**Cordless pool leaf vacuum: product brief**

**Who and why**
- Garden pool owners want leaves off the floor without a hose, pump or mains lead.
- The product is a battery vacuum head, pushed over the floor on a telescopic pole, that gathers debris in a bag.

**Targets**
- 30,000 a year.
- Factory cost aim: €25 without pole, bag and charging base.
- 75 minutes' running at 12 W and 7.4 V.
- At least 5 m³/h of water with a clean bag.
- Stays on the floor by its own weight, yet weighs no more than 1.25 kg in air.
- Fits a carton 300 mm wide, 230 mm deep and 260 mm high, ready for its pole.
- Works with the pole anywhere from 30 to 65 degrees from upright.
- A stick that jams it must do no damage.

**Loads**
- 60 N push along the pole.
- 3 N m at either end of the pole's swing, when a full bag is lifted out.
- A hand's full force on the switch: 3 N m if it turns.

**Environment**
- IP68 at 3 m depth, in chlorinated water up to 35 °C.
- Left in the sun between uses.

**Must fit**
- Poles of 32 mm outside and 29.8 mm inside diameter, with two opposite 7 to 8 mm holes 25 mm from the end.
- Our 6.5 litre drawstring bag, whose mouth opens to 145 mm.
- Our charging base: two sprung pins 15 mm apart that rise from below, 0.45 A up to 8.4 V.

**Maker**
- A plastics moulder with a small metal shop.
- No moulding tool may have more than three side slides.
- Assembly is by hand with screwdrivers; there is no paint line.

The designer's answer:

**1. Energy and pressure come first**
- 12 W for 1.25 h is 15 Wh. Two 18650 cells of 2.6 Ah in series hold 7.4 V × 2.6 Ah = 19.2 Wh and suit the base's 8.4 V. Cells of 2.2 Ah would hold 16.3 Wh and fall short once 8% of the capacity is lost. The pack measures 19.2 × 37.8 × 70 mm.
- Water at 3 m presses with 29 kPa, so the dry space should be small, with few openings.

**2. A slow propeller lifts the leaves**
- A small impeller straight on the motor would be simplest, but its narrow passages catch leaves. A large propeller can't run at 8,000 rpm, because ten times the speed takes about a thousand times the power.
- I choose an 87 mm two-blade propeller at 800 rpm in an upright throat of 93 mm bore. With about 80 mm of mean pitch it sweeps some 20 m³/h without slip; the brief needs a quarter of that.
- The bag passes a 129 mm flange and draws tight below it.

**3. The battery lies behind the throat**
- Pack, motor and propeller in one upright stack would put the pack in the inlet. Standing on end, the 70 mm pack would also raise the gears and the full bag by at least 30 mm, on a head that weighs little under water.
- So a pod lies behind the throat. Its 39 mm wide neck reaches into the water and carries the motor shaft up under the propeller. At the front and sides, more than 19 mm stays open round the 55 mm gear dome.
- A pack at the top of the pole would need a wet cable joint.

**4. Gears inside, seals on the slow shaft**
- Two stages of 12 and 38 teeth give (38/12)² = 10.03. The 380-size brushed motor gives 0.0095 N m, so the propeller gets 0.0095 × 10.03 × 0.85 = 0.08 N m.
- Two lip seals run on a 6 mm track at 0.25 m/s. On the motor's side of the gears the same track would run at 2.5 m/s.
- A magnetic coupling or a brushless motor would last longer, but the €25 aim decides for lip seals and brushes.
- Two 685 ball bearings carry the shaft. Propeller thrust presses its shoulder down on them.

**5. The motor's heat needs a way out**
- The motor turns 12 W into 8 W of work and 4 W of heat, inside a plastic pod.
- It hangs from a 1.5 mm stainless plate whose rim lies in the water. From the can's edge to the wet rim the plate loses about 4 × ln(21/13.9) / (2π × 15 × 0.0015) = 12 K.
- I estimate a can at 60 °C in 35 °C water, still to be tested. An 80 °C cut-out sits on the motor's rear face.

**6. A jam slips before it breaks**
- The controller trips at 3 A, which is 0.16 N m at the propeller, but the spinning rotor still has to stop.
- Two steel discs therefore grip the propeller's web with 80 N. With friction of 0.25 they slip at 0.25 × 80 × 2 × 0.0075 = 0.3 N m. I estimate the teeth at 0.55 N m.

**7. No switch shaft through the wall**
- The knob carries a magnet that works a reed switch through the clear cover. A shaft would need one more moving seal.
- It turns 90 degrees between detents. At 3 N m its stop dog takes 3,000/18.2 = 165 N, or 7 MPa in shear and about 165 × 1.8 / (5.7 × 4² / 6) = 20 MPa in bending at its root. The knob's 3 mm stop ribs, which meet it, have still to be worked out.

**8. A base that stays down and rolls**
- The arched plate leaves 13 mm under its middle and 6.5 mm at the wing tips, which draws the inflow to the throat. Two slanted brushes reach 0.5 mm past the wheels.
- The sealed pod nearly floats the head. Two 40 g stainless weights add 0.7 N under water and bring it to about 1.4 N.

**9. The pole pivot takes the full bag**
- The fork swings from 24 to 75 degrees from upright. At the low stop its tails bear 13.3 mm from the pivot: 3,000/13.3 = 225 N, or 112 N an arm. Even if the pin's slotted 6 mm neck took all of one arm's load, it would see about 7 MPa in shear; the pin's bending between fork and cheek isn't worked out yet.
- At the upright stop the lever is 17.6 mm, so the force is lower.
- The 29.2 mm stub enters the pole. It ends 117 mm from the pivot, which keeps the head 229 mm high, inside the carton. A sprung clip pushes two 6.3 mm studs into its holes.
- A light torsion spring lifts the bare stub.

**Making**
- *Body, ASA for the sun, moulded:* the rear tunnel and the two sides with their windows use all three slides. The bag flange would be an undercut right round the throat, so it is a separate ring, welded on by ultrasound.
- *Pod housing, ASA:* one long core from the rear and two slides; inner walls are drafted 0.6 degrees.
- *Pod cover, clear PC:* the lamp shows through it. It parts at the flange, clear of the O-ring.
- *Knob and button, ASA; wheels, TPU; axle blocks and tab covers, ASA; brush holders, PP:* simple two-part moulds.
- *Propeller, PP-GF30:* the blades don't overlap in plan, so the mould opens straight. *Spinner, PP:* two small slides form its barbs.
- *Gear lid, PBT-GF30:* moulded, then bored in one chucking so that bearings and seals line up.
- *Battery cradle and board plate, flame-retardant ABS; spring cap, PBT-GF30:* moulded. *Battery pad:* die-cut foam. *Control board:* FR4.
- *Lay gear, acetal; output gear, PA6:* moulded. *Pinion, brass:* turned and hobbed.
- *Shaft, stainless 316:* turned, milled and ground. *Gear frame and clutch discs:* stamped from strip. *Keel weights:* sawn from bar. *Charging contacts:* headed from stainless wire, then thread-rolled. *Pivot spring:* coiled from stainless wire.
- *Pole adapter, PP-GF30, with three slides; clip and pivot pin, acetal.*
- *Bought:* motor, pack, bearings, seals, O-rings, clutch spring, magnet, leak probe, brush tufts, pins, screws and plugs.

**Leads**
- All leads stay inside the pod, and none crosses a moving joint. The motor's pair runs beside a rail in the neck.
- Three keyed plugs enter the board's lower edge. The leak probe's lead shares the contacts' plug.
- The contacts connect to the pack only while charge current flows, so they are dead in the water.

**Assembly**
1. Weld the flange ring to the body; screw in the keel weights.
2. Fit contacts, leak probe and neck O-ring to the pod housing. Slide it in from the rear and screw it from below.
3. On the bench, build lid, shaft, seals, motor, gears, clutch and propeller into one drive.
4. Draw its leads through the deck, lower it down the throat and fix it with four screws from below.
5. Fit cradle, pack, foam pad, plate and board; plug in the leads.
6. Close the cover and leak-test the pod, before more work goes in.
7. Fit knob and button, then wheels, axle blocks, tab covers and brushes.
8. Fit pivot spring and pole adapter; push in the pivot pin.

**Service**
- Two cover screws show at each end of the knob's turn, so the cover comes off with its knob on and gives access to the pack.
- The drive lifts out upward as a unit, once the board, pack, cradle and its own four screws are out.

**Check against the brief**
- *Volume:* moulds and press tools suit 30,000 a year. Whether the small metal shop can machine as many shafts, pinions and gear lids isn't shown; its hours per piece have to be worked out.
- *Cost:* not costed. Brushed motor, lip seals, moulded gears and self-coloured plastics serve it.
- *75 minutes:* to be tested. A new pack holds 19.2 Wh against 15, enough until about a fifth of the capacity is lost. A full charge takes at least 2.6 / 0.45 = 5.8 hours, nearly an hour more than with 2.2 Ah cells.
- *5 m³/h:* to be tested.
- *Mass:* met, 1.1 kg. *Stays down:* about 1.4 N in water, to be tested.
- *Carton:* met, 269 × 199 × 229 mm with the stub held by its spring at the 24 degree stop.
- *Pole angle:* met, 24 to 75 degrees.
- *Jam:* to be tested.
- *60 N push:* to be tested. *3 N m on pole and on switch:* about 7 MPa of shear in pivot pin and stop dog and 20 MPa of bending in the dog, by calculation. Bending in the pin and the knob's stop ribs must be worked out before release; all to be tested.
- *IP68 at 3 m, 35 °C, chlorine and sun:* to be tested. Every pod is leak-tested.
- *Pole:* met, a 29.2 mm stub in 29.8 mm and 6.3 mm studs in holes of 7 to 8 mm. *Base:* the contacts lie 15 mm apart as its pins do, but 24 mm above the floor. Question to the buyer: do the pins rise that far? *Bag:* to be tested. Its mouth passes the flange, but at the rear the pivot's supports leave its cord only 2 to 3 mm under the flange. The buyer has to tell us the cord's thickness; for a thicker one the supports must be lowered.
- *Slides and paint:* met, three slides at most and no paint. *Hand assembly:* missed in part. There are 36 screws to drive, but the flange ring needs an ultrasonic welder, bearings, seals and pinion need a press, the knob's insert needs a heated tip, the brush tufts need a stapling machine, the board's sockets and the motor's leads need soldering, the contacts' leads crimping, and magnet, cut-out and leak probe epoxy. Question to the buyer: may the maker use these means, or should the parts be bought in with those joints made, at a price still to be asked?

**Weak spots I accept**
- The lip seals wear. I don't accept what may follow: water on the lithium cells can start a fire, or burst the sealed pod with gas. The pack is therefore ordered with a watertight coating on its live ends that leaves the cells' vents free; coating and vents are to be tested before release. A leak probe sits low in the pod, between the charging terminals. On a level floor, water joins it to the black terminal about 8 mm below the pack, and the controller then blocks running and charging. A relief valve is still missed, and the pod needs one before release: its opening pressure has to be worked out, and so does its seal, which is one more place that can leak. The model doesn't have the valve yet.
- The gear dome is wider than the neck's passage, so the sealed unit can be closed only inside the body.
- Long twigs can lodge beside the dome.
- Nothing closes the throat when the motor stops, so debris can fall back. I don't accept this one, as the brief wants debris gathered in the bag: throat or bag needs a flap, which isn't in the model yet.

design.py (build123d, millimetres) builds the pieces and their assembly, and ends with product, the parts list, where each made piece names the folder of its shop programs. Its other words: bodies: what moves as one, the first standing still; joins: how the copies of a body hold; joints: a tree, each at 0 in the pose drawn; holds_by: the pair that keeps a setting, or hand, or load; flexible: thin and springy; stops: copies that meet at the end of a range; couples: gears, screws, belts and cables; followers: pushed along until they touch; rolls: how it runs on the floor; springs: their two ends; cables: drawn only; order: each copy with the way it comes from, and how far; show: about six seconds of the product at work; along: threaded on before the wire is fixed; limbs: a latch, tab or flap that bends as part of its piece; yearly: how many are made in a year; spec: the ratings, loads, sizes and flows of such a product; drives: what moves each axis. Part 1 of 3:

FILE: design.py
"""Cordless pool leaf vacuum: a propeller in an upright throat lifts debris from under a wheeled base into a bag."""

from functools import cache
from math import acos, atan2, cos, degrees, hypot, radians, sin, sqrt, tan

from build123d import *


DRAFT, CORE_DRAFT, LONG_DRAFT, SHUT_DRAFT = 1.5, 1, 0.6, 3
WALL, BODY_WALL = 2.5, 3.5
GAP = 0.3  # running and fitting play between mouldings
LEAD_IN = 0.4
PILOT_D, HARD_PILOT_D, CLEAR_D = 2.3, 2.45, 3.3  # ST2.9 tapping screws; the wider pilot is for glass-filled PBT
SMALL_PILOT_D, SMALL_CLEAR_D = 1.7, 2.6  # ST2.2 tapping screws
RETURN_RAMP = 70  # of the barbs on button and spinner, from the way they come off
SIDES = (-1, 1)

# Base: a plate arched across its width
ARCH_R, CROWN_Z = 1400, 16.5
BEAD_W, BEAD_H = 2, 1
FRONT_Y, REAR_Y = 66, -83
WING_TIP, WING_ROOT = (135, -29), (70.5, -78.5)
WING_OUTLINE = [(46, FRONT_Y, 20), (129.5, 47, 12), (*WING_TIP, 4), (*WING_ROOT, 5), (WING_ROOT[0] - 0.3, -81.5), (52, REAR_Y - 0.5)]
FOOT_BLEND = 8
VANE_ANGLES, VANE_R, VANE_T, VANE_H = (-13, -4, 5, 31), (62, 100), 2.4, 2.5  # ribs under the wings

# Throat and flange ring
THROAT_R, BORE_R, THROAT_TOP, THROAT_DRAFT = 50, 46.5, 145.5, 0.75
MOUTH_BLEND = 11
FLANGE_R, FLANGE_TOP, FLANGE_T = 64.5, 151, 3.3
LIP_T, DIRECTOR_W, DIRECTOR_H = 1.7, 0.8, 0.4  # step joint and energy director under the flange ring

# Cheeks: they leave the throat on a tangent and narrow above the pod
CHEEK_ANGLE, CHEEK_LEAD, CHEEK_MID_Y, CHEEK_T = 24, 12, -50, 2.2
CHEEK_LOW, CHEEK_HIGH = (40.3, 40.6), (32.5, 27.6)  # half widths at CHEEK_MID_Y and at the rear face
SHOULDER_Z = (58, 80.5, 80.5, 102)
CHEEK_EDGE = [(REAR_Y, 105), (-79, 127, 3), (-60, 134, 40), (-41, THROAT_TOP + 1)]
CLEFT_Y, CLEFT_FLOOR = -35.4, 76
FLUE_Y, FLUE_T, FLUE_LIP, FLUE_TOP = (-41.5, -30), 2.1, 21, 88  # coring between throat and cheek
UPPER_WINDOW = [(-74, 101, 2), (-57, 111, 4), (-42.5, 67, 1), (-65, 66, 1)]
LOWER_WINDOW = [(-65, 56.5, 1), (-44.8, 56.5, 1), (-50, 40.5, 4), (-64, 41.5, 1)]
SLEEVE_R, SLEEVE_T, TUNNEL_X = 37.5, 2.3, 39
SILL_Z, SILL_UNDER, SEAT_Z = 20, 17, 20.8
RIB_X, RIB_T = 14.7, 2.4
BUTTRESS_L = 16
DOCK_W, DOCK_L = 25, 11  # opening for the pins of the charging base

# Wheels
AXLE_D = 3
FRONT_WHEEL = (101, 29, 12.5)
FRONT_WHEEL_W, FRONT_AXLE_L = 13, 24
FRONT_HUMP_R, FRONT_HUMP_W, FRONT_BOSS_D, FRONT_BOSS_PITCH, FRONT_BOSS_H = 16.8, 19.5, 15.5, 33, 11.8
BLOCK_D, BLOCK_Z, BLOCK_TOP, BLOCK_NOSE_W, BLOCK_SCREW_Z = 9, 9.3, 17.5, 6.6, 19.5
REAR_WHEEL = (53.5, -92.5, 15.5)
REAR_WHEEL_W, REAR_AXLE_L, SPOKES = 8.5, 18, 5
REAR_HUMP_R, REAR_HUMP_W = 19.3, 14.5
TAB_W, TAB_END, TAB_FRONT, TAB_CORNER, TAB_TOP, TAB_SEAM = 33, -26, 20, 10, 18, 14.8  # about the rear axle
TAB_FAIRING = [(17.6, -0.6), (16.2, 2.2), (14, 8)]  # height, and reach past the tab's edge
TAB_BOSSES, TAB_BOSS_D, TAB_BOSS_TOP = [(0, -20.7), (-9.7, 9), (9.7, 9)], 8.5, 27.5

# Brushes
BRUSH_ANGLE = degrees(atan2(WING_TIP[1] - WING_ROOT[1], WING_TIP[0] - WING_ROOT[0]))
BRUSH_AT = (96.5, -46.5)
RIDGE_L, RIDGE_W, RIDGE_TOP, RIDGE_SLOPE, RIDGE_EDGE, RIDGE_BLEND = 72, 13.5, 22.3, 3.6, 1.8, 3.5
HOLDER_L, HOLDER_W, HOLDER_Z, HOLDER_T, HOLDER_H, HOLDER_SCREWS = 66.4, 7.4, 10, 1.8, 4.6, 62
TUFTS, TUFT_PITCH, TUFT_D, TUFT_SET = 10, 5.7, 2.8, 3
TUFT_SWEEP = 0.5  # the bristles reach so far past the wheels, 0.6 once the axles' play is taken up, and bend on the floor

# Keel weights: they raise the head's weight in water from about 0.7 N to 1.4 N
WEIGHT_W, WEIGHT_L, WEIGHT_THREAD, WEIGHT_AT = 12, 36, 4, (32, -63.5)

# Pod housing, about its axis
POD_Z = 60
POD_FLANGE_R, POD_FACE_Y = 39.3, REAR_Y - WALL
CUP_R, CUP_BORE_R, CUP_Y, CUP_FLOOR = 37, 33.6, -52.5, 2.8
LUG_CIRCLE_R, LUG_R, LUG_L, LUGS = 41.5, 5.3, 9, 4
NECK_X, NECK_RIDGE, NECK_EAVES, NECK_BILGE, NECK_KEEL = 19.5, 34, 25, -23, -30.5
NECK_T, NOSE_R, DECK, DECK_T, DECK_Y, DECK_R = 3, 19.5, 23, 3.8, -28.5, 20.8
EAR_T, EAR_R = 4, 4  # round the drive's screws
RAIL_X, RAIL_T, RAIL_TOP = 10.5, 1.6, -20.6  # they guide the cradle and fence off the motor's leads
FOOT_AT, FOOT_D = (17, -59), 6.5
CONTACT_AT, CONTACT_Z = (7.5, -61), 25.3
CONTACT_D, CONTACT_L, CONTACT_HEAD_D, CONTACT_HEAD_H, CONTACT_SLOT = 4, 8, 8.5, 1.5, (0.8, 0.7)
CONTACT_THREAD, CONTACT_PITCH, CONTACT_GLAND, LAND_Z = 3, 0.5, 2.1, 29.3
NUT_AF, NUT_H, TAG_T, TAG_L, TAG_BARREL_D = 5.5, 2.4, 0.6, 10, 3  # M3 nut and ring terminal
PROBE, PROBE_Z = (4, 4, 1.6), 30  # leak probe, on the cup's floor between the contacts
SQUEEZE, GLAND_DEPTH, GROOVE_WIDTH = 0.76, 1.35, 1.3  # O-ring glands, as shares of the cord
GLAND_ENTRY, GLAND_ANGLE, STRETCH = 2, 20, 1.015  # each large ring clings to its seat
COVER_RING, NECK_RING, LID_RING, CONTACT_RING = (66, 2.5), (31, 2), (35, 2), (4, 1.5)
KEY_ANGLE, KEY_W, KEY_R, KEY_Z = 45, 2.4, 31, -6.2  # the cover closes one way round only

# Clear cover, knob and button, from the pod's face rearward
DOME_R, DOME_H, DOME_T, SPIGOT_R, SPIGOT_L = 32.3, 19, 3, 33.5, 8.8
CATCH_X, CATCH_T, CATCH_R, CATCH_TOP = 3.8, 1.6, 33.6, 9  # a pair of ribs beside each lug
FINGER_R, FINGER_T, FINGER_W, FINGER_LAND, FINGER_RAMP = 32.9, 1.5, 8, 5, 30  # the knob's detents, 0.25 N m
KNOB_R, KNOB_FOOT, KNOB_RIM, KNOB_FACE_R, KNOB_FACE, KNOB_CROWN = 41.7, 6, 19.5, 33, 24, 26.3
KNOB_WAIST, KNOB_SPAN, KNOB_T, KNOB_TURN = 18, 39, 2.6, 90
POINTER_R, POINTER_ROOT, POINTER_TIP = 45, 7, 2.8
KNOB_SEAT, KNOB_FLOOR, WAVE_GAP, KNOB_JOURNAL_D, INSERT_D, INSERT_L = 20.8, 22.6, 1.2, 9, 4, 4
KNOB_WASHER = (3.2, 15, 0.8)
DOG_R, DOG_W, DOG_TOP, STOP_T, STOP_FOOT = (15.3, 21), 4, 22, 3, 19.6  # the knob's end stops
MAGNET_R, MAGNET_D, MAGNET_T, MAGNET_BOSS_D, MAGNET_BOSS_Z, POTTING = 19, 8, 3, 12, 19.9, 0.5
BUTTON_R, BUTTON_TOP = 12.9, 29.5
HOOK_W, HOOK_T, BARB = 4, 1, 0.6

# Battery and board, about the pod's axis
PACK_W, PACK_H, PACK_L, PACK_DROP = 19.2, 37.8, 70, 3  # two 18650 cells with their sleeve and protection board
PAD_T, PAD_FREE, PAD_MARGIN = 2.6, 4, 0.8  # foam, squeezed and free
CRADLE_Y, CRADLE_T, CRADLE_FLOOR, CRADLE_DRAFT, PLATE_T, PLATE_H = -89.5, 2, 1.6, 0.8, 1.8, 3.8
TOWER_AT, TOWER_D, TOWER_Y, NOTCH_AT = (20.5, 8), 10.2, -65.5, -2  # the cradle's two screws and the way out for the pack's leads
BOARD_R, BOARD_CUT, BOARD_T = 28, -15.5, 1.6
BOARD_SCREWS = [(-17.5, -10.5), (17.5, -10.5), (0, 24)]
SOCKETS = {"Battery": ("XH", -8.5, 3), "Charge": ("PH", 1, 3), "Motor": ("XH", 9.5, 2)}  # along the board's lower edge: series, place and poles
SERIES = {"XH": (2.5, 2.45, 7, 6.1, 9.2, 2.8), "PH": (2, 1.95, 6, 4.8, 6.25, 2)}  # JST side entry: pitch, end wall, depth, height, mouth to pins, plug's overhang

# Drive, from the pod's deck upward
DECK_Z = POD_Z + DECK
MOTOR_D, MOTOR_L, MOTOR_BOSS_D, MOTOR_SHAFT_D, MOTOR_SHAFT_L, MOTOR_HOLES, TERMINAL_R = 27.7, 38, 10, 2.3, 7.8, 17, 10  # RS-380, with a short shaft to order
CUT_OUT, CUT_OUT_X = (5.4, 13.5, 2.4), 8.2  # bimetal switch on the motor's rear face
MODULE, PINION_TEETH, WHEEL_TEETH, SHIFT, BACKLASH = 0.5, 12, 38, 0.3, 0.06
STAGE = WHEEL_TEETH / PINION_TEETH
LAY_Y = -MODULE * (PINION_TEETH + WHEEL_TEETH) / 2
PINION_Z, PINION_W, PINION_BORE_D = 3, 4.8, MOTOR_SHAFT_D - 0.02
LAY_Z, LAY_WHEEL_W, LAY_L, LAY_PIN_D, LAY_PIN_L = 3.2, 4, 12.6, 2, 20
GEAR_Z, GEAR_W, GEAR_HUB_L = 10.2, 5, 6.8
ROOM_Y, ROOM_R = -6.1, 16.8
FRAME_T, DRAIN_AT, DRAIN_D = 1.5, (20, 12), 3
LID_R, LID_RIM, LID_CROWN, LID_T, LID_SKIN = 27.5, 18.3, 22.8, 2.4, 1.8
LID_SCREW, FRONT_SCREW, SIDE_SCREW, PEG_Y, PEG_D = (24, 2), (11, 21.3), (22.7, -8), 22, 3
BEARING_Z, BEARING_D, BEARING_W = 17.2, 11, 5  # 685, shielded
SEAL_Z, SEAL_D, SEAL_W, SEAL_OVERSIZE, SEAL_ENTRY = 27.7, 12, 4, 0.2, (0.9, 15)  # DIN 3760, in a seat of 12 H8
SHAFT_D, SHAFT_TRACK_D, SHAFT_FLAT, FLAT_PLAY, SHAFT_CHAMFER = 5, 6, 2, 0.1, 0.3
SHAFT_FOOT, SHAFT_CONE, SHAFT_TOP = 8.6, (35.7, 37.1), 48.4
GROOVE_D, GROOVE_W, TOP_GROOVE_D, TOP_GROOVE_W = 4, 0.75, 3.2, 0.65  # DIN 6799

# Slip clutch: 80 N on two rings of 7.5 mm mean radius slip at about 0.3 N m, between the stall trip's 0.16 and the teeth's 0.55
CLUTCH_Z, DISC_D, DISC_T, RING_R, RING_H, WEB_T = 37.5, 17, 1, (6.5, 8.5), 0.2, 2.5
CLUTCH_SPRING, CAP_D, CAP_T, CAP_PILOT_L = (10.2, 13.8, 3.2), 15, 1.3, 1.4

# Propeller, from the clutch's seat
PROP_Z, PROP_ANGLE = DECK_Z + CLUTCH_Z, -2 * 360 / WHEEL_TEETH
HUB_R, HUB_T, HUB_FOOT, HUB_TOP, SPINNER_H = 14.25, 2, -12.8, 7, 6.2
BLADES, BLADE_R, BLADE_T = 2, 43.5, 2.2
BLADE_TOP, BLADE_PITCH = (4.8, 13.8), (44, 108)  # upper edge and pitch, at the hub and at the tip
BLADE_TIP_SPAN, BLADE_MID, BLADE_ROOT_SPAN = 64, (30, 90), 122

# Pole adapter, about the pivot
PIVOT = (0, -72.7, 116.2)
POLE_LEAN, POLE_LOWEST = 24, 75
STUB_D, STUB_BORE, STUB_END = 29.2, 20.6, 117  # for telescopic pool poles of 32 mm outside and 29.8 inside
STUD_Z, STUD_D, STUD_REACH, CHANNEL_TOP, CHANNEL_FLARE = 62, 6.3, 21, 66, 15
STUD_HOLE_D = 7.2  # room for the studs to tilt as the legs bend
FORK_X, FORK_T, FORK_FRONT, FORK_REAR, FORK_UNDER, FORK_TOP, FORK_EYE_R, FORK_TAIL = 21, 4, 13.5, -10.6, 13, 16.6, 9, -12
CLIP_L, CLIP_T, CLIP_X, CLIP_FRONT, CLIP_REAR = 38, 1.6, 8.2, 3, -4.5
CLIP_TILT, THUMB_D, THUMB_T = 12, 12.6, 3.5
CLIP_SWING = (-10, 88)  # from the channel's back wall to its roof
COLLAR_D, COLLAR_X = 8.4, 11.1  # the studs' collars, drawn unsprung, 2.3 into the channel's walls for 3 N of preload
PIN_D, PIN_SEAT, PIN_HEAD_D, PIN_HEAD_H, PIN_BARB_L = 7, 29, 8.8, 3.4, 7
PIN_NECK_D, PIN_STEP, PIN_SLOT_W, PIN_SLOT_L, PIN_BARB_W, PIN_CORE_L = 6, -24, (2.7, 1.6), 16, 3.4, 46
SPRING_WIRE, SPRING_R, SPRING_TURNS, SPRING_PITCH, SPRING_PRELOAD = 0.9, 4.5, 11, 1.9, 55  # it lifts the bare stub, and is too weak to tip the head under water


def slope(angle):
    return tan(radians(angle))


def polar(r, angle):
    return (r * cos(radians(angle)), r * sin(radians(angle)))


def swung(y, z, angle):
    """A point of the pole adapter, seen from the pivot, at that lean."""
    return polar(hypot(y, z), degrees(atan2(z, y)) + angle)


def arch_z(x):
    """Height of the base plate's upper face."""
    return CROWN_Z - ARCH_R + sqrt(ARCH_R**2 - x**2)


def throat_r(z):
    return THROAT_R + (THROAT_TOP - z) * slope(THROAT_DRAFT)


def gland_r(spigot_r, ring):
    """Radius of the bore that squeezes an O-ring on its spigot."""
    return spigot_r + SQUEEZE * ring[1]


def ear_z(y):
    """Underside of the deck's ears, which is drafted along the neck."""
    return DECK - EAR_T + y * slope(LONG_DRAFT)


def mirrored(*places):
    return [(s * x, y) for x, y in places for s in SIDES]


UPPER_STOP_Y = PIVOT[1] + swung(FORK_FRONT, FORK_UNDER + (FORK_FRONT - FORK_REAR) * slope(LONG_DRAFT), POLE_LEAN)[0]
LOWER_STOP_Y, LOWER_STOP_TOP = PIVOT[1] + swung(FORK_REAR, FORK_TAIL, POLE_LOWEST)[0], 107
RIB_OUTLINE = [(-42, 90), (REAR_Y + 0.5, 90), (REAR_Y + 0.5, 104), (-79.5, 122, 4), (-72, 127.5, 4), (UPPER_STOP_Y - 0.05, 127.5), (UPPER_STOP_Y + 0.1, 141), (-60, THROAT_TOP - 0.5), (-42, THROAT_TOP - 0.5)]
BRUSH_PLACES = [Location((s * BRUSH_AT[0], BRUSH_AT[1], 0), 90 - s * (90 - BRUSH_ANGLE)) for s in SIDES]


def across(y, z=0):
    """The plane across the pod at y, which faces the rear."""
    return Plane((0, y, z), x_dir=(1, 0, 0), z_dir=(0, -1, 0))


def outline(corners, plane=Plane.XY):
    """A closed outline; a third number rounds that corner."""
    if sum(a[0] * b[1] - b[0] * a[1] for a, b in zip(corners, corners[1:] + corners[:1])) < 0:
        corners = corners[::-1]
    with BuildSketch(plane) as sketch:
        Polygon(*[c[:2] for c in corners], align=None)
        for corner in corners:
            if len(corner) > 2:
                fillet(sketch.vertices().sort_by_distance((*corner[:2], 0))[0], corner[2])
    return sketch.sketch


def both_sides(half):
    """Corners on the right, followed by their mirror images."""
    return half + [(-c[0], *c[1:]) for c in half[::-1] if c[0]]


def turned(profile):
    """A round body about Z from its (radius, height) profile."""
    with BuildPart() as part:
        revolve(outline(profile, Plane.XZ), Axis.Z)
    return part.part


def peg(d, start, end, draft=0.0):
    """A round along Z of diameter d at start, which narrows toward end."""
    return turned([(0, start), (d / 2, start), (d / 2 - abs(end - start) * slope(draft), end), (0, end)])


def socket(d, mouth, floor, draft=0.0):
    """A hole along Z with a lead-in at its mouth."""
    way = 1 if floor > mouth else -1
    return turned([(0, mouth), (d / 2 + LEAD_IN, mouth), (d / 2, mouth + way * LEAD_IN), (d / 2 - abs(floor - mouth) * slope(draft), floor), (0, floor)])


def face_groove(ring, face, way):
    """The groove for an O-ring that a flat plate closes."""
    inner, floor = STRETCH * ring[0] / 2, face + way * SQUEEZE * ring[1]
    return turned([(inner, face), (inner + GROOVE_WIDTH * ring[1], face), (inner + GROOVE_WIDTH * ring[1], floor), (inner, floor)])


def block(length, width, start, end, draft=0.0):
    """A bar along Z of that size at start, which narrows toward end."""
    shrink = 2 * abs(end - start) * slope(draft)
    with BuildPart() as part:
        for z, less in ((start, 0), (end, shrink)):
            with BuildSketch(Plane.XY.offset(z)):
                Rectangle(length - less, width - less)
        loft(ruled=True)
    return part.part


def hump(radius, width, centre, foot, edge=0.0):
    """A wheel arch about X, drafted from its foot."""
    y, z = polar(radius, SHUT_DRAFT)
    spread = y + (centre + z - foot) * slope(SHUT_DRAFT)
    with BuildPart() as part:
        with BuildSketch(Plane.YZ):
            with BuildLine():
                ThreePointArc((y, centre + z), (0, centre + radius), (-y, centre + z))
                Polyline((-y, centre + z), (-spread, foot), (spread, foot), (y, centre + z))
            make_face()
        extrude(amount=width, both=True)
        add(block(width + 2 * (centre - foot) * slope(DRAFT), 4 * radius, foot, centre + radius + 1, DRAFT), mode=Mode.INTERSECT)
        if edge:
            fillet([e for e in part.edges() if e.center().Z > foot + 0.1 and abs(e.center().X) > 1], edge)
    return part.part


def lug_outline(radius, plane):
    """The four screw lugs of the pod."""
    with BuildSketch(plane) as sketch:
        with PolarLocations(LUG_CIRCLE_R - 5, LUGS):
            SlotCenterToCenter(10, 2 * radius)
    return sketch.sketch


def neck_outline(inset, plane):
    """The neck's section, with a ridge and a keel that shed leaves."""
    return outline(both_sides([(0, NECK_RIDGE - 1.1 * inset), (NECK_X - inset, NECK_EAVES - 0.65 * inset, 4 - inset), (NECK_X - inset, NECK_BILGE + 0.7 * inset, 4 - inset), (0, NECK_KEEL + 1.1 * inset)]), plane)


def gear_outline(teeth, shift, plane):
    """Involute teeth of 20 degrees, the first on +X."""
    pressure, pitch = radians(20), MODULE * teeth / 2
    base, tip, root = pitch * cos(pressure), pitch + MODULE * (1 + shift), pitch - MODULE * (1.25 - shift)
    involute = lambda angle: degrees(tan(angle) - angle)
    at_base = 90 / teeth + degrees((MODULE * shift * tan(pressure) - BACKLASH / 2) / pitch) + involute(pressure)
    low = max(base, root)
    flank = [(r, at_base - involute(acos(min(base / r, 1)))) for r in (low, (low + tip) / 2, tip)]
    with BuildSketch(plane) as sketch:
        with BuildLine():
            for k in range(teeth):
                middle = 360 * k / teeth
                rising, falling = ([polar(r, middle + s * a) for r, a in flank] for s in SIDES)
                gap = [polar(root, middle + flank[0][1]), polar(root, middle + 360 / teeth - flank[0][1])]
                ThreePointArc(*rising)
                Line(rising[-1], falling[-1])
                ThreePointArc(*falling)
                Polyline(*([falling[0], *gap, polar(low, middle + 360 / teeth - flank[0][1])] if root < base else gap))
        make_face()
    return sketch.sketch


def flat_bore(start, end):
    """A hole for the two flats on the propeller shaft."""
    with BuildPart() as part:
        add(peg(SHAFT_D + FLAT_PLAY, start, end))
        add(block(2 * SHAFT_D, 2 * SHAFT_FLAT + FLAT_PLAY, start, end), mode=Mode.INTERSECT)
    return part.part


# Body


def tower_section(z, narrowing, inset=0.0):
    """Throat and cheeks at height z; narrowing runs from 0 beside the pod to 1 above it."""
    r = throat_r(z) - inset
    mid, rear = (low + (high - low) * narrowing + r - THROAT_R for low, high in zip(CHEEK_LOW, CHEEK_HIGH))
    x, y = polar(r, -CHEEK_ANGLE)
    lead = polar(CHEEK_LEAD, -90 - CHEEK_ANGLE)
    with BuildSketch(Plane.XY.offset(z)) as sketch:
        with BuildLine():
            ThreePointArc((x, y), (0, r), (-x, y))
            for s in SIDES:
                Bezier((s * x, y), (s * (x + lead[0]), y + lead[1]), (s * mid, CHEEK_MID_Y), (s * rear, REAR_Y))
            Line((-rear, REAR_Y), (rear, REAR_Y))
        make_face()
    return sketch.sketch


def arch(lower, upper):
    """A layer of the base plate, between two heights over its upper face."""
    with BuildPart() as part:
        with BuildSketch(across(REAR_Y)):
            with BuildLine():
                for rise in (lower, upper):
                    ThreePointArc(*[(x, arch_z(x) + rise) for x in (-150, 0, 150)])
                for x in (-150, 150):
                    Line((x, arch_z(x) + lower), (x, arch_z(x) + upper))
            make_face()
        extrude(amount=REAR_Y - FRONT_Y - 10)
    return part.part


def throat_cone(extra=0.0):
    return peg(2 * (throat_r(0) + extra), 0, FLANGE_TOP, THROAT_DRAFT)


def throat_bore():
    return peg(2 * BORE_R, FLANGE_TOP, 0, -LONG_DRAFT)


def sleeve_outside():
    with BuildPart() as part:
        with BuildSketch(across(REAR_Y - 1, POD_Z)):
            Circle(SLEEVE_R + SLEEVE_T)
        extrude(amount=REAR_Y)
    return part.part


def cleft():
    """The room between the cheeks, above the pod's sleeve."""
    top, foot = THROAT_TOP + 1, CLEFT_FLOOR
    with BuildPart() as part:
        loft([tower_section(foot, 1, CHEEK_T + (top - foot) * (slope(THROAT_DRAFT) + slope(LONG_DRAFT))), tower_section(top, 1, CHEEK_T)], ruled=True)
        split(bisect_by=across(CLEFT_Y), keep=Keep.TOP)
        add([throat_cone(), sleeve_outside()], mode=Mode.SUBTRACT)
        for s in SIDES:
            with BuildPart(mode=Mode.SUBTRACT):
                extrude(outline(RIB_OUTLINE, Plane.YZ), amount=2 * RIB_X, both=True)
                with Locations((s * RIB_X, PIVOT[1], 0)):
                    add(block(RIB_T, 80, top, foot, -LONG_DRAFT), mode=Mode.INTERSECT)
        # low stop of the pole, with a buttress behind each of the fork's tails
        stop = [(LOWER_STOP_Y - 0.2, 90), (LOWER_STOP_Y + 0.02, LOWER_STOP_TOP), (LOWER_STOP_Y + 2.5, LOWER_STOP_TOP), (LOWER_STOP_Y + 3.1, 90)]
        extrude(outline(stop, Plane.YZ), amount=FORK_X + 1.5, both=True, mode=Mode.SUBTRACT)
        with BuildPart(mode=Mode.SUBTRACT):
            extrude(outline([(LOWER_STOP_Y + 1, 90), (LOWER_STOP_Y + 1, LOWER_STOP_TOP), (LOWER_STOP_Y + 4, LOWER_STOP_TOP), (LOWER_STOP_Y + BUTTRESS_L, 90)], Plane.YZ), amount=FORK_X + 3, both=True)
            add(pair(Pos(FORK_X + 0.4, PIVOT[1]) * block(RIB_T, 80, LOWER_STOP_TOP, 90, -CORE_DRAFT)), mode=Mode.INTERSECT)
    return part.part


def flues():
    """They core the wedges between throat and cheeks from below, and drain the cleft."""
    with BuildPart() as part:
        loft([tower_section(8, 0, FLUE_T), tower_section(SHOULDER_Z[0] + 10, 0.12, FLUE_T), tower_section(FLUE_TOP, 0.8, FLUE_T)], ruled=True)
        extrude(outline([(FLUE_Y[0], 8), (FLUE_Y[1], 8), (FLUE_Y[1] - 4, FLUE_TOP), (FLUE_Y[0] + 1.8, FLUE_TOP), (FLUE_Y[0] + 0.9, CLEFT_FLOOR)], Plane.YZ), amount=60, both=True, mode=Mode.INTERSECT)
        add([peg(2 * THROAT_R - 0.2, FLUE_LIP, FLUE_TOP + 1, -LONG_DRAFT), peg(2 * BORE_R, 7, FLUE_LIP), block(64, 200, 7, FLUE_TOP + 1, -LONG_DRAFT)], mode=Mode.SUBTRACT)
    return part.part


def tunnel():
    """The room that the pod slides into from the rear."""
    spring = POD_Z - 2
    with BuildPart() as part:
        with BuildSketch(across(REAR_Y)):
            with Locations((0, POD_Z)):
                Circle(SLEEVE_R)
            add(outline(both_sides([(TUNNEL_X, SILL_Z, 1), (TUNNEL_X, spring - 3), (SLEEVE_R - 1, spring)])))
        extrude(amount=-58, taper=LONG_DRAFT)
        add(throat_cone(), mode=Mode.SUBTRACT)
        for (x, y), width in ((FOOT_AT, FOOT_D), (WEIGHT_AT, WEIGHT_W - 4)):  # level seats
            with Locations(*[(s * x, y + 10) for s in SIDES]):
                add(block(width, 20 + 2 * width, SEAT_Z, SILL_Z - 1), mode=Mode.SUBTRACT)
    return part.part


def ear_section(grow, y):
    """The deck's side ears, seen from the rear."""
    return outline(both_sides([(SIDE_SCREW[0] + EAR_R + grow, ear_z(CUP_Y) - grow), (SIDE_SCREW[0] + EAR_R + grow, DECK + grow)]), across(y, POD_Z))


def neck_opening():
    with BuildPart() as part:
        extrude(neck_outline(-0.5, across(CUP_Y, POD_Z)), amount=-14, taper=LONG_DRAFT)
        extrude(ear_section(0.8, CUP_Y), amount=-16, taper=LONG_DRAFT)
    return part.part


def window(corners):
    """A window's core on the right cheek."""
    with BuildPart() as part:
        extrude(outline(corners, Plane.YZ.offset(43)), amount=-18, taper=DRAFT)
        extrude(outline(corners, Plane.YZ.offset(43)), amount=20)
    return part.part


def tab_cover_outline(plane, grow=0.0):
    """It narrows where it runs in under the base plate."""
    half = TAB_W / 2 + grow
    return outline(both_sides([(half, TAB_END - grow, TAB_CORNER + grow), (half, 10), (half - WALL, 13), (half - WALL, TAB_FRONT + grow, 6 + grow)]), plane)


def pair(shape):
    return [shape, shape.mirror(Plane.YZ)]


def front_housing():
    """A front wheel's arch and screw bosses, and the pocket that is cored into them from below."""
    x, y, z = FRONT_WHEEL
    r = FRONT_BOSS_D / 2
    with BuildPart() as outside:
        with Locations((x, y)):
            add(hump(FRONT_HUMP_R, FRONT_HUMP_W, z, arch_z(x) - 1.3, 3))
            add(block(FRONT_BOSS_PITCH, BLOCK_NOSE_W + 4, arch_z(x) - 2, z + AXLE_D / 2 + 2, DRAFT))
        for s in SIDES:
            plate = arch_z(x + s * FRONT_BOSS_PITCH / 2)
            with Locations((x + s * FRONT_BOSS_PITCH / 2, y)):
                add(turned([(0, plate - 1), (r, plate - 1), (r - 0.4, plate + FRONT_BOSS_H, 1.8), (0, plate + FRONT_BOSS_H)]))
    with BuildPart() as pocket:
        with Locations((x, y)):
            add(hump(FRONT_HUMP_R - 3, FRONT_WHEEL_W + 1.6, z, 7))
            add(block(FRONT_BOSS_PITCH, BLOCK_NOSE_W + 2 * GAP, 7, z + AXLE_D / 2, LONG_DRAFT))
        with Locations(*[(x + s * FRONT_BOSS_PITCH / 2, y) for s in SIDES]):
            add(peg(BLOCK_D + 2 * GAP, 7, BLOCK_TOP, LONG_DRAFT))
            add(peg(CLEAR_D, BLOCK_TOP, BLOCK_SCREW_Z))
            add(peg(6.3, 28, BLOCK_SCREW_Z, DRAFT))
    return outside.part, pocket.part


def tab_outline(z, grow=0.0):
    half = TAB_W / 2 + grow
    return outline(both_sides([(half, TAB_END - grow, TAB_CORNER + grow), (half, TAB_FRONT + WALL + grow, 8.5 + grow)]), Plane.XY.offset(z))


def tab_fairing():
    """The slope by which the plate and its bead rise to a rear tab."""
    with BuildPart() as part:
        loft([tab_outline(z, grow) for z, grow in TAB_FAIRING])
    return Pos(*REAR_WHEEL[:2]) * part.part


def rear_housing():
    """A rear tab with its wheel arch, axle humps and closed bosses, and what is cored into it from below."""
    x, y, z = REAR_WHEEL
    foot = TAB_SEAM - 1.2
    with BuildPart() as outside:
        extrude(tab_outline(foot), amount=TAB_TOP - foot, taper=DRAFT)
        fillet(outside.edges().group_by(Axis.Z)[-1], 0.8)
        add(hump(REAR_HUMP_R, REAR_HUMP_W, z, TAB_SEAM + 0.5, 3.5))
        add(hump(5.5, REAR_AXLE_L + 5, z + 0.5, TAB_SEAM + 0.5, 1))
        with Locations(*TAB_BOSSES):
            add(peg(TAB_BOSS_D, TAB_SEAM + 1, TAB_BOSS_TOP, DRAFT))
    with BuildPart() as pocket:
        extrude(tab_cover_outline(Plane.XY.offset(TAB_SEAM), GAP), amount=-6)
        add(hump(REAR_HUMP_R - 2.8, REAR_WHEEL_W + 1.6, z, TAB_SEAM - 1))
        add(block(REAR_AXLE_L + 2 * GAP, AXLE_D + 0.1, TAB_SEAM - 1, z + AXLE_D / 2))
        with Locations(*TAB_BOSSES):
            add(socket(PILOT_D, TAB_SEAM, TAB_BOSS_TOP - 1.6))
    return Pos(x, y) * outside.part, Pos(x, y) * pocket.part


def brush_ridge(inset, foot):
    """The ridge over a brush; it falls toward the wing's tip as the plate does."""
    with BuildPart() as part:
        add(block(RIDGE_L - 2 * inset, RIDGE_W - 2 * inset, foot, 30, DRAFT))
        split(bisect_by=Plane((0, 0, RIDGE_TOP - inset), z_dir=(slope(RIDGE_SLOPE), 0, 1)), keep=Keep.BOTTOM)
        fillet(part.faces().sort_by(Axis.Z)[-1].edges().sort_by(SortBy.LENGTH)[-2:], 4.5 - inset)
    return part.part


def rounded_ridge():
    """The right brush's ridge, as it stands in the plate."""
    with BuildPart(mode=Mode.PRIVATE) as ridge:
        add(brush_ridge(0, 8))
        for end in (0, -1):
            fillet([e for e in ridge.faces().sort_by(Axis.X)[end].edges() if e.center().Z > 9], RIDGE_EDGE)
    with BuildPart() as part:
        add(BRUSH_PLACES[1] * ridge.part)
        add(arch(-12, -1), mode=Mode.SUBTRACT)
    return part.part


def brush_pocket():
    with BuildPart() as pocket:
        add(brush_ridge(WALL - 0.3, 7))
        for s in SIDES:
            x = s * HOLDER_SCREWS / 2
            with BuildPart(mode=Mode.SUBTRACT):
                with BuildSketch(Plane.XY.offset(28)):
                    with Locations((x + s * 2, 0)):
                        SlotCenterToCenter(4, 5.4)
                extrude(amount=HOLDER_Z + HOLDER_T - 28, taper=DRAFT)
                with Locations((x, 0)):
                    add(socket(SMALL_PILOT_D, HOLDER_Z + HOLDER_T, HOLDER_Z + 7.2), mode=Mode.SUBTRACT)
    return BRUSH_PLACES[1] * pocket.part


def under_sill():
    """The recess under the pod's floor, which hides the screw heads."""
    with BuildPart() as part:
        extrude(outline(both_sides([(TUNNEL_X + 5, 10), (TUNNEL_X - 1, SILL_UNDER, 3)]), across(REAR_Y - 1)), amount=-50)
        add(throat_cone(3), mode=Mode.SUBTRACT)
    return part.part


@cache
def make_body():
    steps = [k / 8 for k in range(9)]
    heights = [sum(w * z for w, z in zip(((1 - t) ** 3, 3 * t * (1 - t) ** 2, 3 * t * t * (1 - t), t**3), SHOULDER_Z)) for t in steps]
    wing = both_sides(WING_OUTLINE)
    with BuildPart() as part:
        # plate, the throat with its cheeks, and the brushes' ridges
        add(arch(-BODY_WALL, 0))
        loft([tower_section(CROWN_Z - 2, 0), tower_section(SHOULDER_Z[0], 0)], ruled=True)
        fillet([e for e in part.edges() if e.geom_type == GeomType.BSPLINE and CROWN_Z - 1.5 < e.center().Z < CROWN_Z + 0.1 and e.center().Y > REAR_Y + 1], FOOT_BLEND)
        add(pair(rounded_ridge()))
        fillet([e for e in part.edges(Select.LAST) if all(abs(v.Z - arch_z(v.X)) < 0.01 for v in e.vertices())], RIDGE_BLEND)
        loft([tower_section(z, t * t * (3 - 2 * t)) for z, t in zip(heights, steps)])
        loft([tower_section(SHOULDER_Z[-1], 1), tower_section(THROAT_TOP, 1)], ruled=True)
        add(peg(2 * (BORE_R + LIP_T), THROAT_TOP, FLANGE_TOP - FLANGE_T - 0.1))
        add(throat_bore(), mode=Mode.SUBTRACT)
        fillet([e for e in part.edges() if e.bounding_box().max.Z < CROWN_Z and abs(hypot(*tuple(e @ 0.3)[:2]) - BORE_R) < 2], MOUTH_BLEND)
        # ribs under the wings, which stiffen them and lead the water in
        with BuildPart():
            with Locations(*[Rot(0, 0, 90 - s * (90 - angle)) for s in SIDES for angle in VANE_ANGLES]), Locations((sum(VANE_R) / 2, 0)):
                add(block(VANE_R[1] - VANE_R[0], VANE_T, CROWN_Z, 0, DRAFT))
            add(arch(-BODY_WALL - VANE_H, -1), mode=Mode.INTERSECT)
        # fairings, rim bead and the plate's outline
        add(pair(tab_fairing()))
        with BuildPart():
            add(arch(-1, BEAD_H))
            split(bisect_by=across(WING_ROOT[1] + 1), keep=Keep.BOTTOM)
            extrude(offset(outline(wing), -BEAD_W, kind=Kind.INTERSECTION, mode=Mode.PRIVATE), amount=20, mode=Mode.SUBTRACT)
        with BuildPart(mode=Mode.SUBTRACT):
            Box(320, 280, 20, align=(Align.CENTER, Align.CENTER, Align.MIN))
            extrude(outline(wing), amount=21, taper=DRAFT, mode=Mode.SUBTRACT)
        # the cheeks' sloping edge, and the room between them
        with BuildPart(mode=Mode.SUBTRACT):
            extrude(outline([*CHEEK_EDGE, (REAR_Y - 1, THROAT_TOP + 1), (REAR_Y - 1, 100)], Plane.YZ), amount=50, both=True)
            add([throat_cone(), block(2 * RIB_X + 10, 200, 0, FLANGE_TOP)], mode=Mode.SUBTRACT)
        add(cleft(), mode=Mode.SUBTRACT)
        # wheel housings and the brushes' pockets
        outsides, pockets = zip(front_housing(), rear_housing())
        for outside in outsides:
            add(pair(outside))
        for pocket in (*pockets, brush_pocket()):
            add(pair(pocket), mode=Mode.SUBTRACT)
        # the pod's tunnel, with notches for its lugs and seats for its feet and the weights
        for room in (tunnel(), neck_opening(), under_sill(), flues(), lug_notches()):
            add(room, mode=Mode.SUBTRACT)
        for (x, y), d in ((FOOT_AT, CLEAR_D), (WEIGHT_AT, 4.5)):
            with Locations(*[(s * x, y) for s in SIDES]):
                add(peg(d, SILL_UNDER - 1, SEAT_Z + 1), mode=Mode.SUBTRACT)
        with Locations((0, CONTACT_AT[1])):
            add(block(DOCK_W, DOCK_L, SILL_UNDER - 1, SEAT_Z + 1, DRAFT), mode=Mode.SUBTRACT)
        # windows and the pivot
        with BuildPart(mode=Mode.SUBTRACT):
            add(pair(window(UPPER_WINDOW)))
            add([throat_cone(), sleeve_outside()], mode=Mode.SUBTRACT)
        with BuildPart(mode=Mode.SUBTRACT):
            add(pair(window(LOWER_WINDOW)))
            add(throat_cone(0.5), mode=Mode.SUBTRACT)
        add(pivot_holes(), mode=Mode.SUBTRACT)
    return part.part


def pivot_holes():
    """The left cheek's narrow hole, and the wide one through both ribs and the right cheek; each starts in a spot face."""
    holes = [(-1, PIN_NECK_D, PIN_STEP), (1, PIN_D, -RIB_X - 3)]
    return [Location(PIVOT, (0, 90, 0)) * (peg(d + GAP, s * PIN_SEAT, end) + peg(PIN_HEAD_D + 0.6, s * PIN_SEAT, s * 50)) for s, d, end in holes]


def lug_notches():
    with BuildPart() as part:
        extrude(lug_outline(LUG_R + GAP + 0.1, across(REAR_Y - 0.1, POD_Z)), amount=WALL - LUG_L - GAP, taper=DRAFT)
    return part.part


def make_flange_ring():
    """Its energy director is drawn as moulded, in the throat's rim that it melts into."""
    top, under, collar = FLANGE_TOP - THROAT_TOP, FLANGE_TOP - THROAT_TOP - FLANGE_T, BORE_R + LIP_T + 0.05
    ridge = (collar + LEAD_IN + THROAT_R) / 2
    with BuildPart() as part:
        add(turned([(BORE_R, under), (collar - 0.03, under), (collar, LEAD_IN), (collar + LEAD_IN, 0), (ridge - DIRECTOR_W / 2, 0), (ridge, -DIRECTOR_H), (ridge + DIRECTOR_W / 2, 0), (THROAT_R + 0.2, 0),
                    (THROAT_R + 0.3, under, 1), (FLANGE_R, under, 0.4), (FLANGE_R, top, 0.8), (BORE_R + 0.5, top, 0.8)]))
    return part.part


# Wheels and brushes


def make_front_wheel():
    r, half, hub, rim = FRONT_WHEEL[2], FRONT_WHEEL_W / 2, 3.4, 8.6
    with BuildPart() as part:
        with BuildSketch(Plane.XZ):
            with BuildLine():
                ThreePointArc((r - 2.4, half), (r, 0), (r - 2.4, -half))
                for s in SIDES:
                    Polyline((r - 2.4, s * half), (rim + 0.3, s * half), (rim + 0.1, s * 1.1), (hub + 0.15, s * 1.1), (hub, s * (half + 0.4)), (AXLE_D / 2 + 0.1, s * (half + 0.4)), (AXLE_D / 2 + 0.1, 0))
            make_face()
        revolve(axis=Axis.Z)
    return part.part


def make_rear_wheel():
    r, half, hub, rim = REAR_WHEEL[2], REAR_WHEEL_W / 2, 3.4, 12.6
    with BuildPart() as part:
        with BuildSketch(Plane.XZ):
            with BuildLine():
                ThreePointArc((r - 1.3, half), (r, 0), (r - 1.3, -half))
                Polyline((r - 1.3, half), (rim + 0.1, half), (rim, 0), (rim + 0.1, -half), (r - 1.3, -half))
            make_face()
        revolve(axis=Axis.Z)
        for s in SIDES:
            add(peg(2 * hub, 0, s * (half + 0.4), DRAFT))
            with PolarLocations((hub + rim) / 2, SPOKES):
                add(block(rim - hub + 2, 1.8, 0, s * (half - 1), DRAFT))
        add(peg(AXLE_D + 0.2, -half - 1, half + 1), mode=Mode.SUBTRACT)
    return part.part


def make_axle_block():
    """Holds one end of a front axle in its groove; the nose points to -X."""
    nose, axle = FRONT_BOSS_PITCH / 2 - FRONT_WHEEL_W / 2 - 1.1, FRONT_WHEEL[2] - BLOCK_Z
    with BuildPart() as part:
        add(peg(BLOCK_D, 0, BLOCK_TOP - BLOCK_Z, DRAFT))
        with Locations((-nose / 2, 0)):
            add(block(nose, BLOCK_NOSE_W, 0, axle + 1, DRAFT))
        with Locations((FRONT_AXLE_L / 2 - FRONT_BOSS_PITCH / 2 + GAP - 5, 0)):
            add(block(10, AXLE_D + 0.1, axle - AXLE_D / 2 - 0.05, BLOCK_TOP, -DRAFT), mode=Mode.SUBTRACT)
        add(socket(PILOT_D, BLOCK_TOP - BLOCK_Z, -1), mode=Mode.SUBTRACT)
    return part.part


def make_tab_cover():
    """Closes a rear tab from below; its upper face is z = 0."""
    axle = REAR_WHEEL[2] - TAB_SEAM
    with BuildPart() as part:
        extrude(tab_cover_outline(Plane.XY), amount=-WALL)
        fillet(part.edges().group_by(Axis.Z)[0], 1)
        add(block(REAR_WHEEL_W + 1.6, 2 * REAR_WHEEL[2] + 1.6, 1, -WALL - 1), mode=Mode.SUBTRACT)
        add(block(REAR_AXLE_L + 2 * GAP, AXLE_D + 0.1, axle - AXLE_D / 2 - 0.05, 1), mode=Mode.SUBTRACT)
        with Locations(*TAB_BOSSES):
            add(turned([(0, -WALL), (2.85, -WALL), (CLEAR_D / 2, -WALL + 1.6), (CLEAR_D / 2, 0), (0, 0)]), mode=Mode.SUBTRACT)
    return part.part


def make_brush_holder():
    with BuildPart() as part:
        with BuildSketch():
            RectangleRounded(HOLDER_L, HOLDER_W, 1.5)
        extrude(amount=HOLDER_T)
        add(block((TUFTS - 1) * TUFT_PITCH + TUFT_D + 2.4, TUFT_D + 3, HOLDER_T, HOLDER_H, DRAFT))
        with GridLocations(TUFT_PITCH, 0, TUFTS, 1):
            add(peg(TUFT_D - 0.06, 0, TUFT_SET), mode=Mode.SUBTRACT)
        with GridLocations(HOLDER_SCREWS, 0, 2, 1):
            add(peg(SMALL_CLEAR_D, 0, HOLDER_T), mode=Mode.SUBTRACT)
    return part.part


def make_tuft():
    with BuildPart() as part:
        add(turned([(0, -TUFT_SWEEP), (TUFT_D / 2, -TUFT_SWEEP, 0.5), (TUFT_D / 2, HOLDER_Z + TUFT_SET), (0, HOLDER_Z + TUFT_SET)]))
    return part.part


def make_keel_weight():
    with BuildPart() as part:
        Box(WEIGHT_W, WEIGHT_L, WEIGHT_W, align=(Align.CENTER, Align.CENTER, Align.MIN))
        add(peg(WEIGHT_THREAD, 0, WEIGHT_W), mode=Mode.SUBTRACT)  # M4
    return part.part


# Pod


GLAND_R, GLAND_FLOOR = gland_r(SPIGOT_R, COVER_RING), -GLAND_ENTRY - GLAND_DEPTH * COVER_RING[1]
CONTACTS, DRIVE_SCREWS = mirrored(CONTACT_AT), mirrored(FRONT_SCREW, SIDE_SCREW)


def pod_room():
    """The dry room in cup and neck, which one core forms from the rear."""
    floor, ceiling = CUP_Y - CUP_FLOOR, DECK - DECK_T
    with BuildPart() as part:
        extrude(neck_outline(NECK_T, across(floor - 1)), amount=floor + 1 - NOSE_R, taper=LONG_DRAFT)
        add(nose_trim(NOSE_R - NECK_T), mode=Mode.SUBTRACT)
        extrude(outline([(DECK_Y - NECK_T - 1, 40), (DECK_Y - NECK_T, ceiling + 0.2), (NOSE_R, ceiling - 0.35), (NOSE_R, 40)], Plane.YZ), amount=NECK_X, both=True, mode=Mode.SUBTRACT)
        with Locations(across(floor)), Locations(*mirrored((RAIL_X, RAIL_TOP - 5))):
            add(block(RAIL_T, 10, 0, floor - NOSE_R, -LONG_DRAFT), mode=Mode.SUBTRACT)
        with Locations(across(POD_FACE_Y)):
            add(turned([(0, 0), (GLAND_R + GLAND_ENTRY * slope(GLAND_ANGLE), 0), (GLAND_R, -GLAND_ENTRY), (GLAND_R, GLAND_FLOOR), (CUP_BORE_R + LEAD_IN, GLAND_FLOOR), (CUP_BORE_R, GLAND_FLOOR - LEAD_IN),
                        (CUP_BORE_R - 0.25, POD_FACE_Y - floor, 0.8), (0, POD_FACE_Y - floor)]))
            with Locations(Rot(0, 0, KEY_ANGLE) * Pos(KEY_R + 2, 0)):
                add(block(4, KEY_W, KEY_Z, POD_FACE_Y - floor, -LONG_DRAFT), mode=Mode.SUBTRACT)
        # bosses for the cradle, and a channel that keeps each contact's nut from turning
        with BuildPart(mode=Mode.SUBTRACT):
            with Locations(across(TOWER_Y)), Locations(*mirrored(TOWER_AT)):
                add(peg(FOOT_D, 0, TOWER_Y - floor, -DRAFT))
                add(socket(PILOT_D, 0, TOWER_Y - floor + 1), mode=Mode.SUBTRACT)
            rear = CONTACT_AT[1] - NUT_AF
            with Locations(across(rear, LAND_Z - POD_Z)), Locations(*mirrored((CONTACT_AT[0], 0))):
                add(block(NUT_AF + 3, 2 * (TAG_T + NUT_H), 0, rear - floor, -LONG_DRAFT))
                with Locations((0, 5 - NUT_AF * slope(LONG_DRAFT))):
                    add(block(NUT_AF + GAP, 10, 0, rear - floor, LONG_DRAFT), mode=Mode.SUBTRACT)
                with Locations((0, -4)):
                    add(block(NUT_AF + 3, 2 * (TAG_T + NUT_H), 0, rear - floor, -LONG_DRAFT))
    return part.part


def nose_trim(radius):
    """What lies ahead of the neck's round nose."""
    with BuildPart() as part:
        Box(60, 30, 80, align=(Align.CENTER, Align.MIN, Align.CENTER))
        add(peg(2 * radius, -41, 41), mode=Mode.SUBTRACT)
    return part.part

@cache
def make_pod_housing():
    """Its origin lies where the pod's axis crosses the throat's."""
    length = CUP_Y - POD_FACE_Y
    with BuildPart() as part:
        # neck, with a flat deck and four ears for the drive
        extrude(neck_outline(0, across(CUP_Y - 1)), amount=CUP_Y - 2 - NOSE_R, taper=LONG_DRAFT)
        add(nose_trim(NOSE_R), mode=Mode.SUBTRACT)
        extrude(outline([(DECK_Y - 1, 40), (DECK_Y, DECK), (30, DECK), (30, 40)], Plane.YZ), amount=NECK_X + 1, both=True, mode=Mode.SUBTRACT)
        with BuildPart():
            with BuildSketch(Plane.XY.offset(DECK)):
                Circle(DECK_R)
                x, y = FRONT_SCREW
                add(outline(both_sides([(x + EAR_R + 1.5, 5), (x + EAR_R, y + EAR_R, EAR_R)])))
                x, y = SIDE_SCREW
                add(outline(both_sides([(NECK_X - 2, y - 2.5 * EAR_R), (x + EAR_R, y - EAR_R + 1, EAR_R), (x + EAR_R, y + EAR_R - 1, EAR_R), (NECK_X - 2, y + 2.5 * EAR_R)])))
            extrude(amount=-EAR_T - 1, taper=-LONG_DRAFT)
            with BuildPart():  # plugs for the slots through which the side ears enter the throat
                extrude(ear_section(GAP, CUP_Y - 1).moved(Pos(0, 0, -POD_Z)), amount=-16, taper=LONG_DRAFT)
                add(peg(2 * BORE_R + 2, 0, NECK_RIDGE, -LONG_DRAFT), mode=Mode.SUBTRACT)
            split(bisect_by=Plane((0, 0, ear_z(0)), z_dir=(0, -slope(LONG_DRAFT), 1)))
        # cup, flange and lugs
        with Locations(across(POD_FACE_Y)):
            add(turned([(0, 0), (POD_FLANGE_R, 0), (POD_FLANGE_R, -WALL), (CUP_R, -WALL), (CUP_R - 0.4, -length, 2.5), (0, -length)]))
        extrude(lug_outline(LUG_R, across(POD_FACE_Y)), amount=-LUG_L, taper=DRAFT)
        # feet, and spot faces for the charging contacts with a rib left between them
        with Locations(*mirrored(FOOT_AT)):
            add(peg(FOOT_D, SEAT_Z - POD_Z, -29, -DRAFT))
        with Locations(*CONTACTS):
            add(peg(CONTACT_HEAD_D + 0.6, CONTACT_Z - POD_Z, -CUP_R, -DRAFT), mode=Mode.SUBTRACT)
        add(pod_room(), mode=Mode.SUBTRACT)
        with Locations(*mirrored(FOOT_AT)):
            add(socket(PILOT_D, SEAT_Z - POD_Z, SEAT_Z - POD_Z + 7), mode=Mode.SUBTRACT)
        with Locations(*CONTACTS):
            add(socket(2 * gland_r(CONTACT_D / 2, CONTACT_RING), CONTACT_Z - POD_Z, CONTACT_Z - POD_Z + CONTACT_GLAND), mode=Mode.SUBTRACT)
            add(peg(CONTACT_D + 0.1, CONTACT_Z - POD_Z, LAND_Z - POD_Z + 0.1), mode=Mode.SUBTRACT)
        with Locations(across(POD_FACE_Y)), PolarLocations(LUG_CIRCLE_R, LUGS):
            add(socket(PILOT_D, 0, 1.4 - LUG_L), mode=Mode.SUBTRACT)
            with Locations((CUP_R + 1 - LUG_CIRCLE_R, 0)):
                add(block(1.7, 6.2, 0, WALL - LUG_L, DRAFT), mode=Mode.SUBTRACT)  # coring
        # the drive's O-ring groove, and holes for its motor, peg and screws
        add([face_groove(NECK_RING, DECK, -1), socket(MOTOR_D + 2 * GAP, DECK, DECK - DECK_T - 1)], mode=Mode.SUBTRACT)
        with Locations(*DRIVE_SCREWS):
            add(peg(CLEAR_D, DECK, DECK - EAR_T - 1), mode=Mode.SUBTRACT)
        with Locations((0, PEG_Y)):
            add(socket(PEG_D + 0.2, DECK, DECK - EAR_T + 1), mode=Mode.SUBTRACT)
    return part.part


CONTACT_SHOULDER = LAND_Z - CONTACT_Z


def contact_profile(stud_d):
    r, head = CONTACT_D / 2, CONTACT_HEAD_D / 2
    return [(0, -CONTACT_HEAD_H), (head, -CONTACT_HEAD_H, 0.5), (head, 0, 0.2), (r, 0, 0.2), (r, CONTACT_SHOULDER, 0.2), (stud_d / 2, CONTACT_SHOULDER), (stud_d / 2, CONTACT_L, 0.3), (0, CONTACT_L)]


def make_contact():
    """A slotted stud; its nut clamps the ring terminal on the shoulder, metal to metal."""
    with BuildPart() as part:
        add(turned(contact_profile(CONTACT_THREAD)))
        add(block(CONTACT_HEAD_D + 1, CONTACT_SLOT[0], -CONTACT_HEAD_H, CONTACT_SLOT[1] - CONTACT_HEAD_H), mode=Mode.SUBTRACT)
    return part.part


DOG_PLACE = Rot(0, 0, KNOB_TURN / 2 - 90)  # under the knob's lower wing at either end of its turn
JOURNAL_TOP = KNOB_FLOOR + WAVE_GAP


def catch_rib():
    """One of the ribs between which the knob's fingers click in; its foot runs out along the lug as a gusset."""
    nose = sqrt((CATCH_R - CATCH_T / 2) ** 2 - CATCH_X**2)
    with BuildPart() as part:
        with BuildSketch(Plane.XY.offset(WALL)):
            with Locations((nose - 1, CATCH_X)):
                SlotCenterToCenter(2, CATCH_T + 0.1)
        extrude(amount=CATCH_TOP - WALL, taper=LONG_DRAFT)
        with BuildPart():
            extrude(outline([(nose, WALL), (LUG_CIRCLE_R, WALL), (nose, KNOB_FOOT - 0.5)], Plane.XZ), amount=LUG_R, both=True)
            with Locations((LUG_CIRCLE_R, CATCH_X)):
                add(block(LUG_CIRCLE_R, CATCH_T - 0.1, WALL, KNOB_FOOT, LONG_DRAFT), mode=Mode.INTERSECT)
    return part.part


def make_pod_cover():
    bore, inner, shoulder = DOME_R - 2, DOME_H - DOME_T, GLAND_R - 0.15
    rib = catch_rib()
    with BuildPart() as part:
        add(turned([(bore + 0.1, -SPIGOT_L), (SPIGOT_R - 0.6, -SPIGOT_L), (SPIGOT_R - 0.04, 1.4 - SPIGOT_L), (SPIGOT_R + 0.02, -GLAND_ENTRY), (shoulder, -GLAND_ENTRY), (shoulder + 0.1, 0), (POD_FLANGE_R, 0), (POD_FLANGE_R, WALL, 0.8),
                    (DOME_R, WALL, 0.8), (DOME_R - 0.8, DOME_H, 3), (0, DOME_H), (0, inner), (bore - 0.9, inner, 1.2)]))
        with BuildPart():
            extrude(lug_outline(LUG_R, Plane.XY), amount=WALL)
            add(peg(2 * DOME_R + 4, 0, WALL), mode=Mode.SUBTRACT)
        with PolarLocations(0, LUGS):
            add([rib, rib.mirror(Plane.XZ)])
        with PolarLocations(LUG_CIRCLE_R, LUGS):
            add(peg(CLEAR_D, 0, WALL), mode=Mode.SUBTRACT)
        # the notch for the pod's key, and the knob's seat, journal and stop dog; the insert stays outside the pressure wall
        with Locations(Rot(0, 0, KEY_ANGLE) * Pos(SPIGOT_R, 0)):
            add(block(10, KEY_W + 4 * GAP, -SPIGOT_L, KEY_Z + GAP, SHUT_DRAFT), mode=Mode.SUBTRACT)
        add([peg(KNOB_JOURNAL_D + 3, DOME_H, KNOB_SEAT), peg(KNOB_JOURNAL_D, KNOB_SEAT, JOURNAL_TOP)])
        add(peg(INSERT_D, JOURNAL_TOP, JOURNAL_TOP - INSERT_L - 0.8), mode=Mode.SUBTRACT)
        with Locations(DOG_PLACE * Pos(sum(DOG_R) / 2, 0)):
            add(block(DOG_R[1] - DOG_R[0], DOG_W, DOME_H, DOG_TOP, LONG_DRAFT))
    return part.part


def knob_plan(inset, foot):
    """The knob's waisted outline, drafted from its foot."""
    y, x = polar(KNOB_R, KNOB_SPAN)
    reach = KNOB_R + 8
    radius = (y * y + (x - KNOB_WAIST) ** 2) / (2 * (x - KNOB_WAIST))
    with BuildPart() as part:
        add(block(2 * reach, 2 * reach, foot, KNOB_CROWN + 1))
        with Locations(*[(s * (KNOB_WAIST + radius), 0) for s in SIDES]):
            add(peg(2 * (radius + inset), KNOB_RIM, KNOB_CROWN + 2, -DRAFT), mode=Mode.SUBTRACT)
            add(peg(2 * (radius + inset), KNOB_RIM, foot - 1, DRAFT), mode=Mode.SUBTRACT)
    return part.part


def finger():
    """A leaf that hangs from the knob's face; its ramps ride over the cover's ribs."""
    ramp = (FINGER_W - FINGER_LAND) / 2 * slope(FINGER_RAMP)
    section = both_sides([(FINGER_LAND / 2, FINGER_R), (FINGER_W / 2, FINGER_R + ramp), (FINGER_W / 2, FINGER_R + FINGER_T - 0.15)])
    with BuildPart() as part:
        extrude(outline(section, Plane.XY.offset(KNOB_FOOT + 0.5)), amount=KNOB_FACE - KNOB_T - KNOB_FOOT, taper=-LONG_DRAFT)
    return part.part
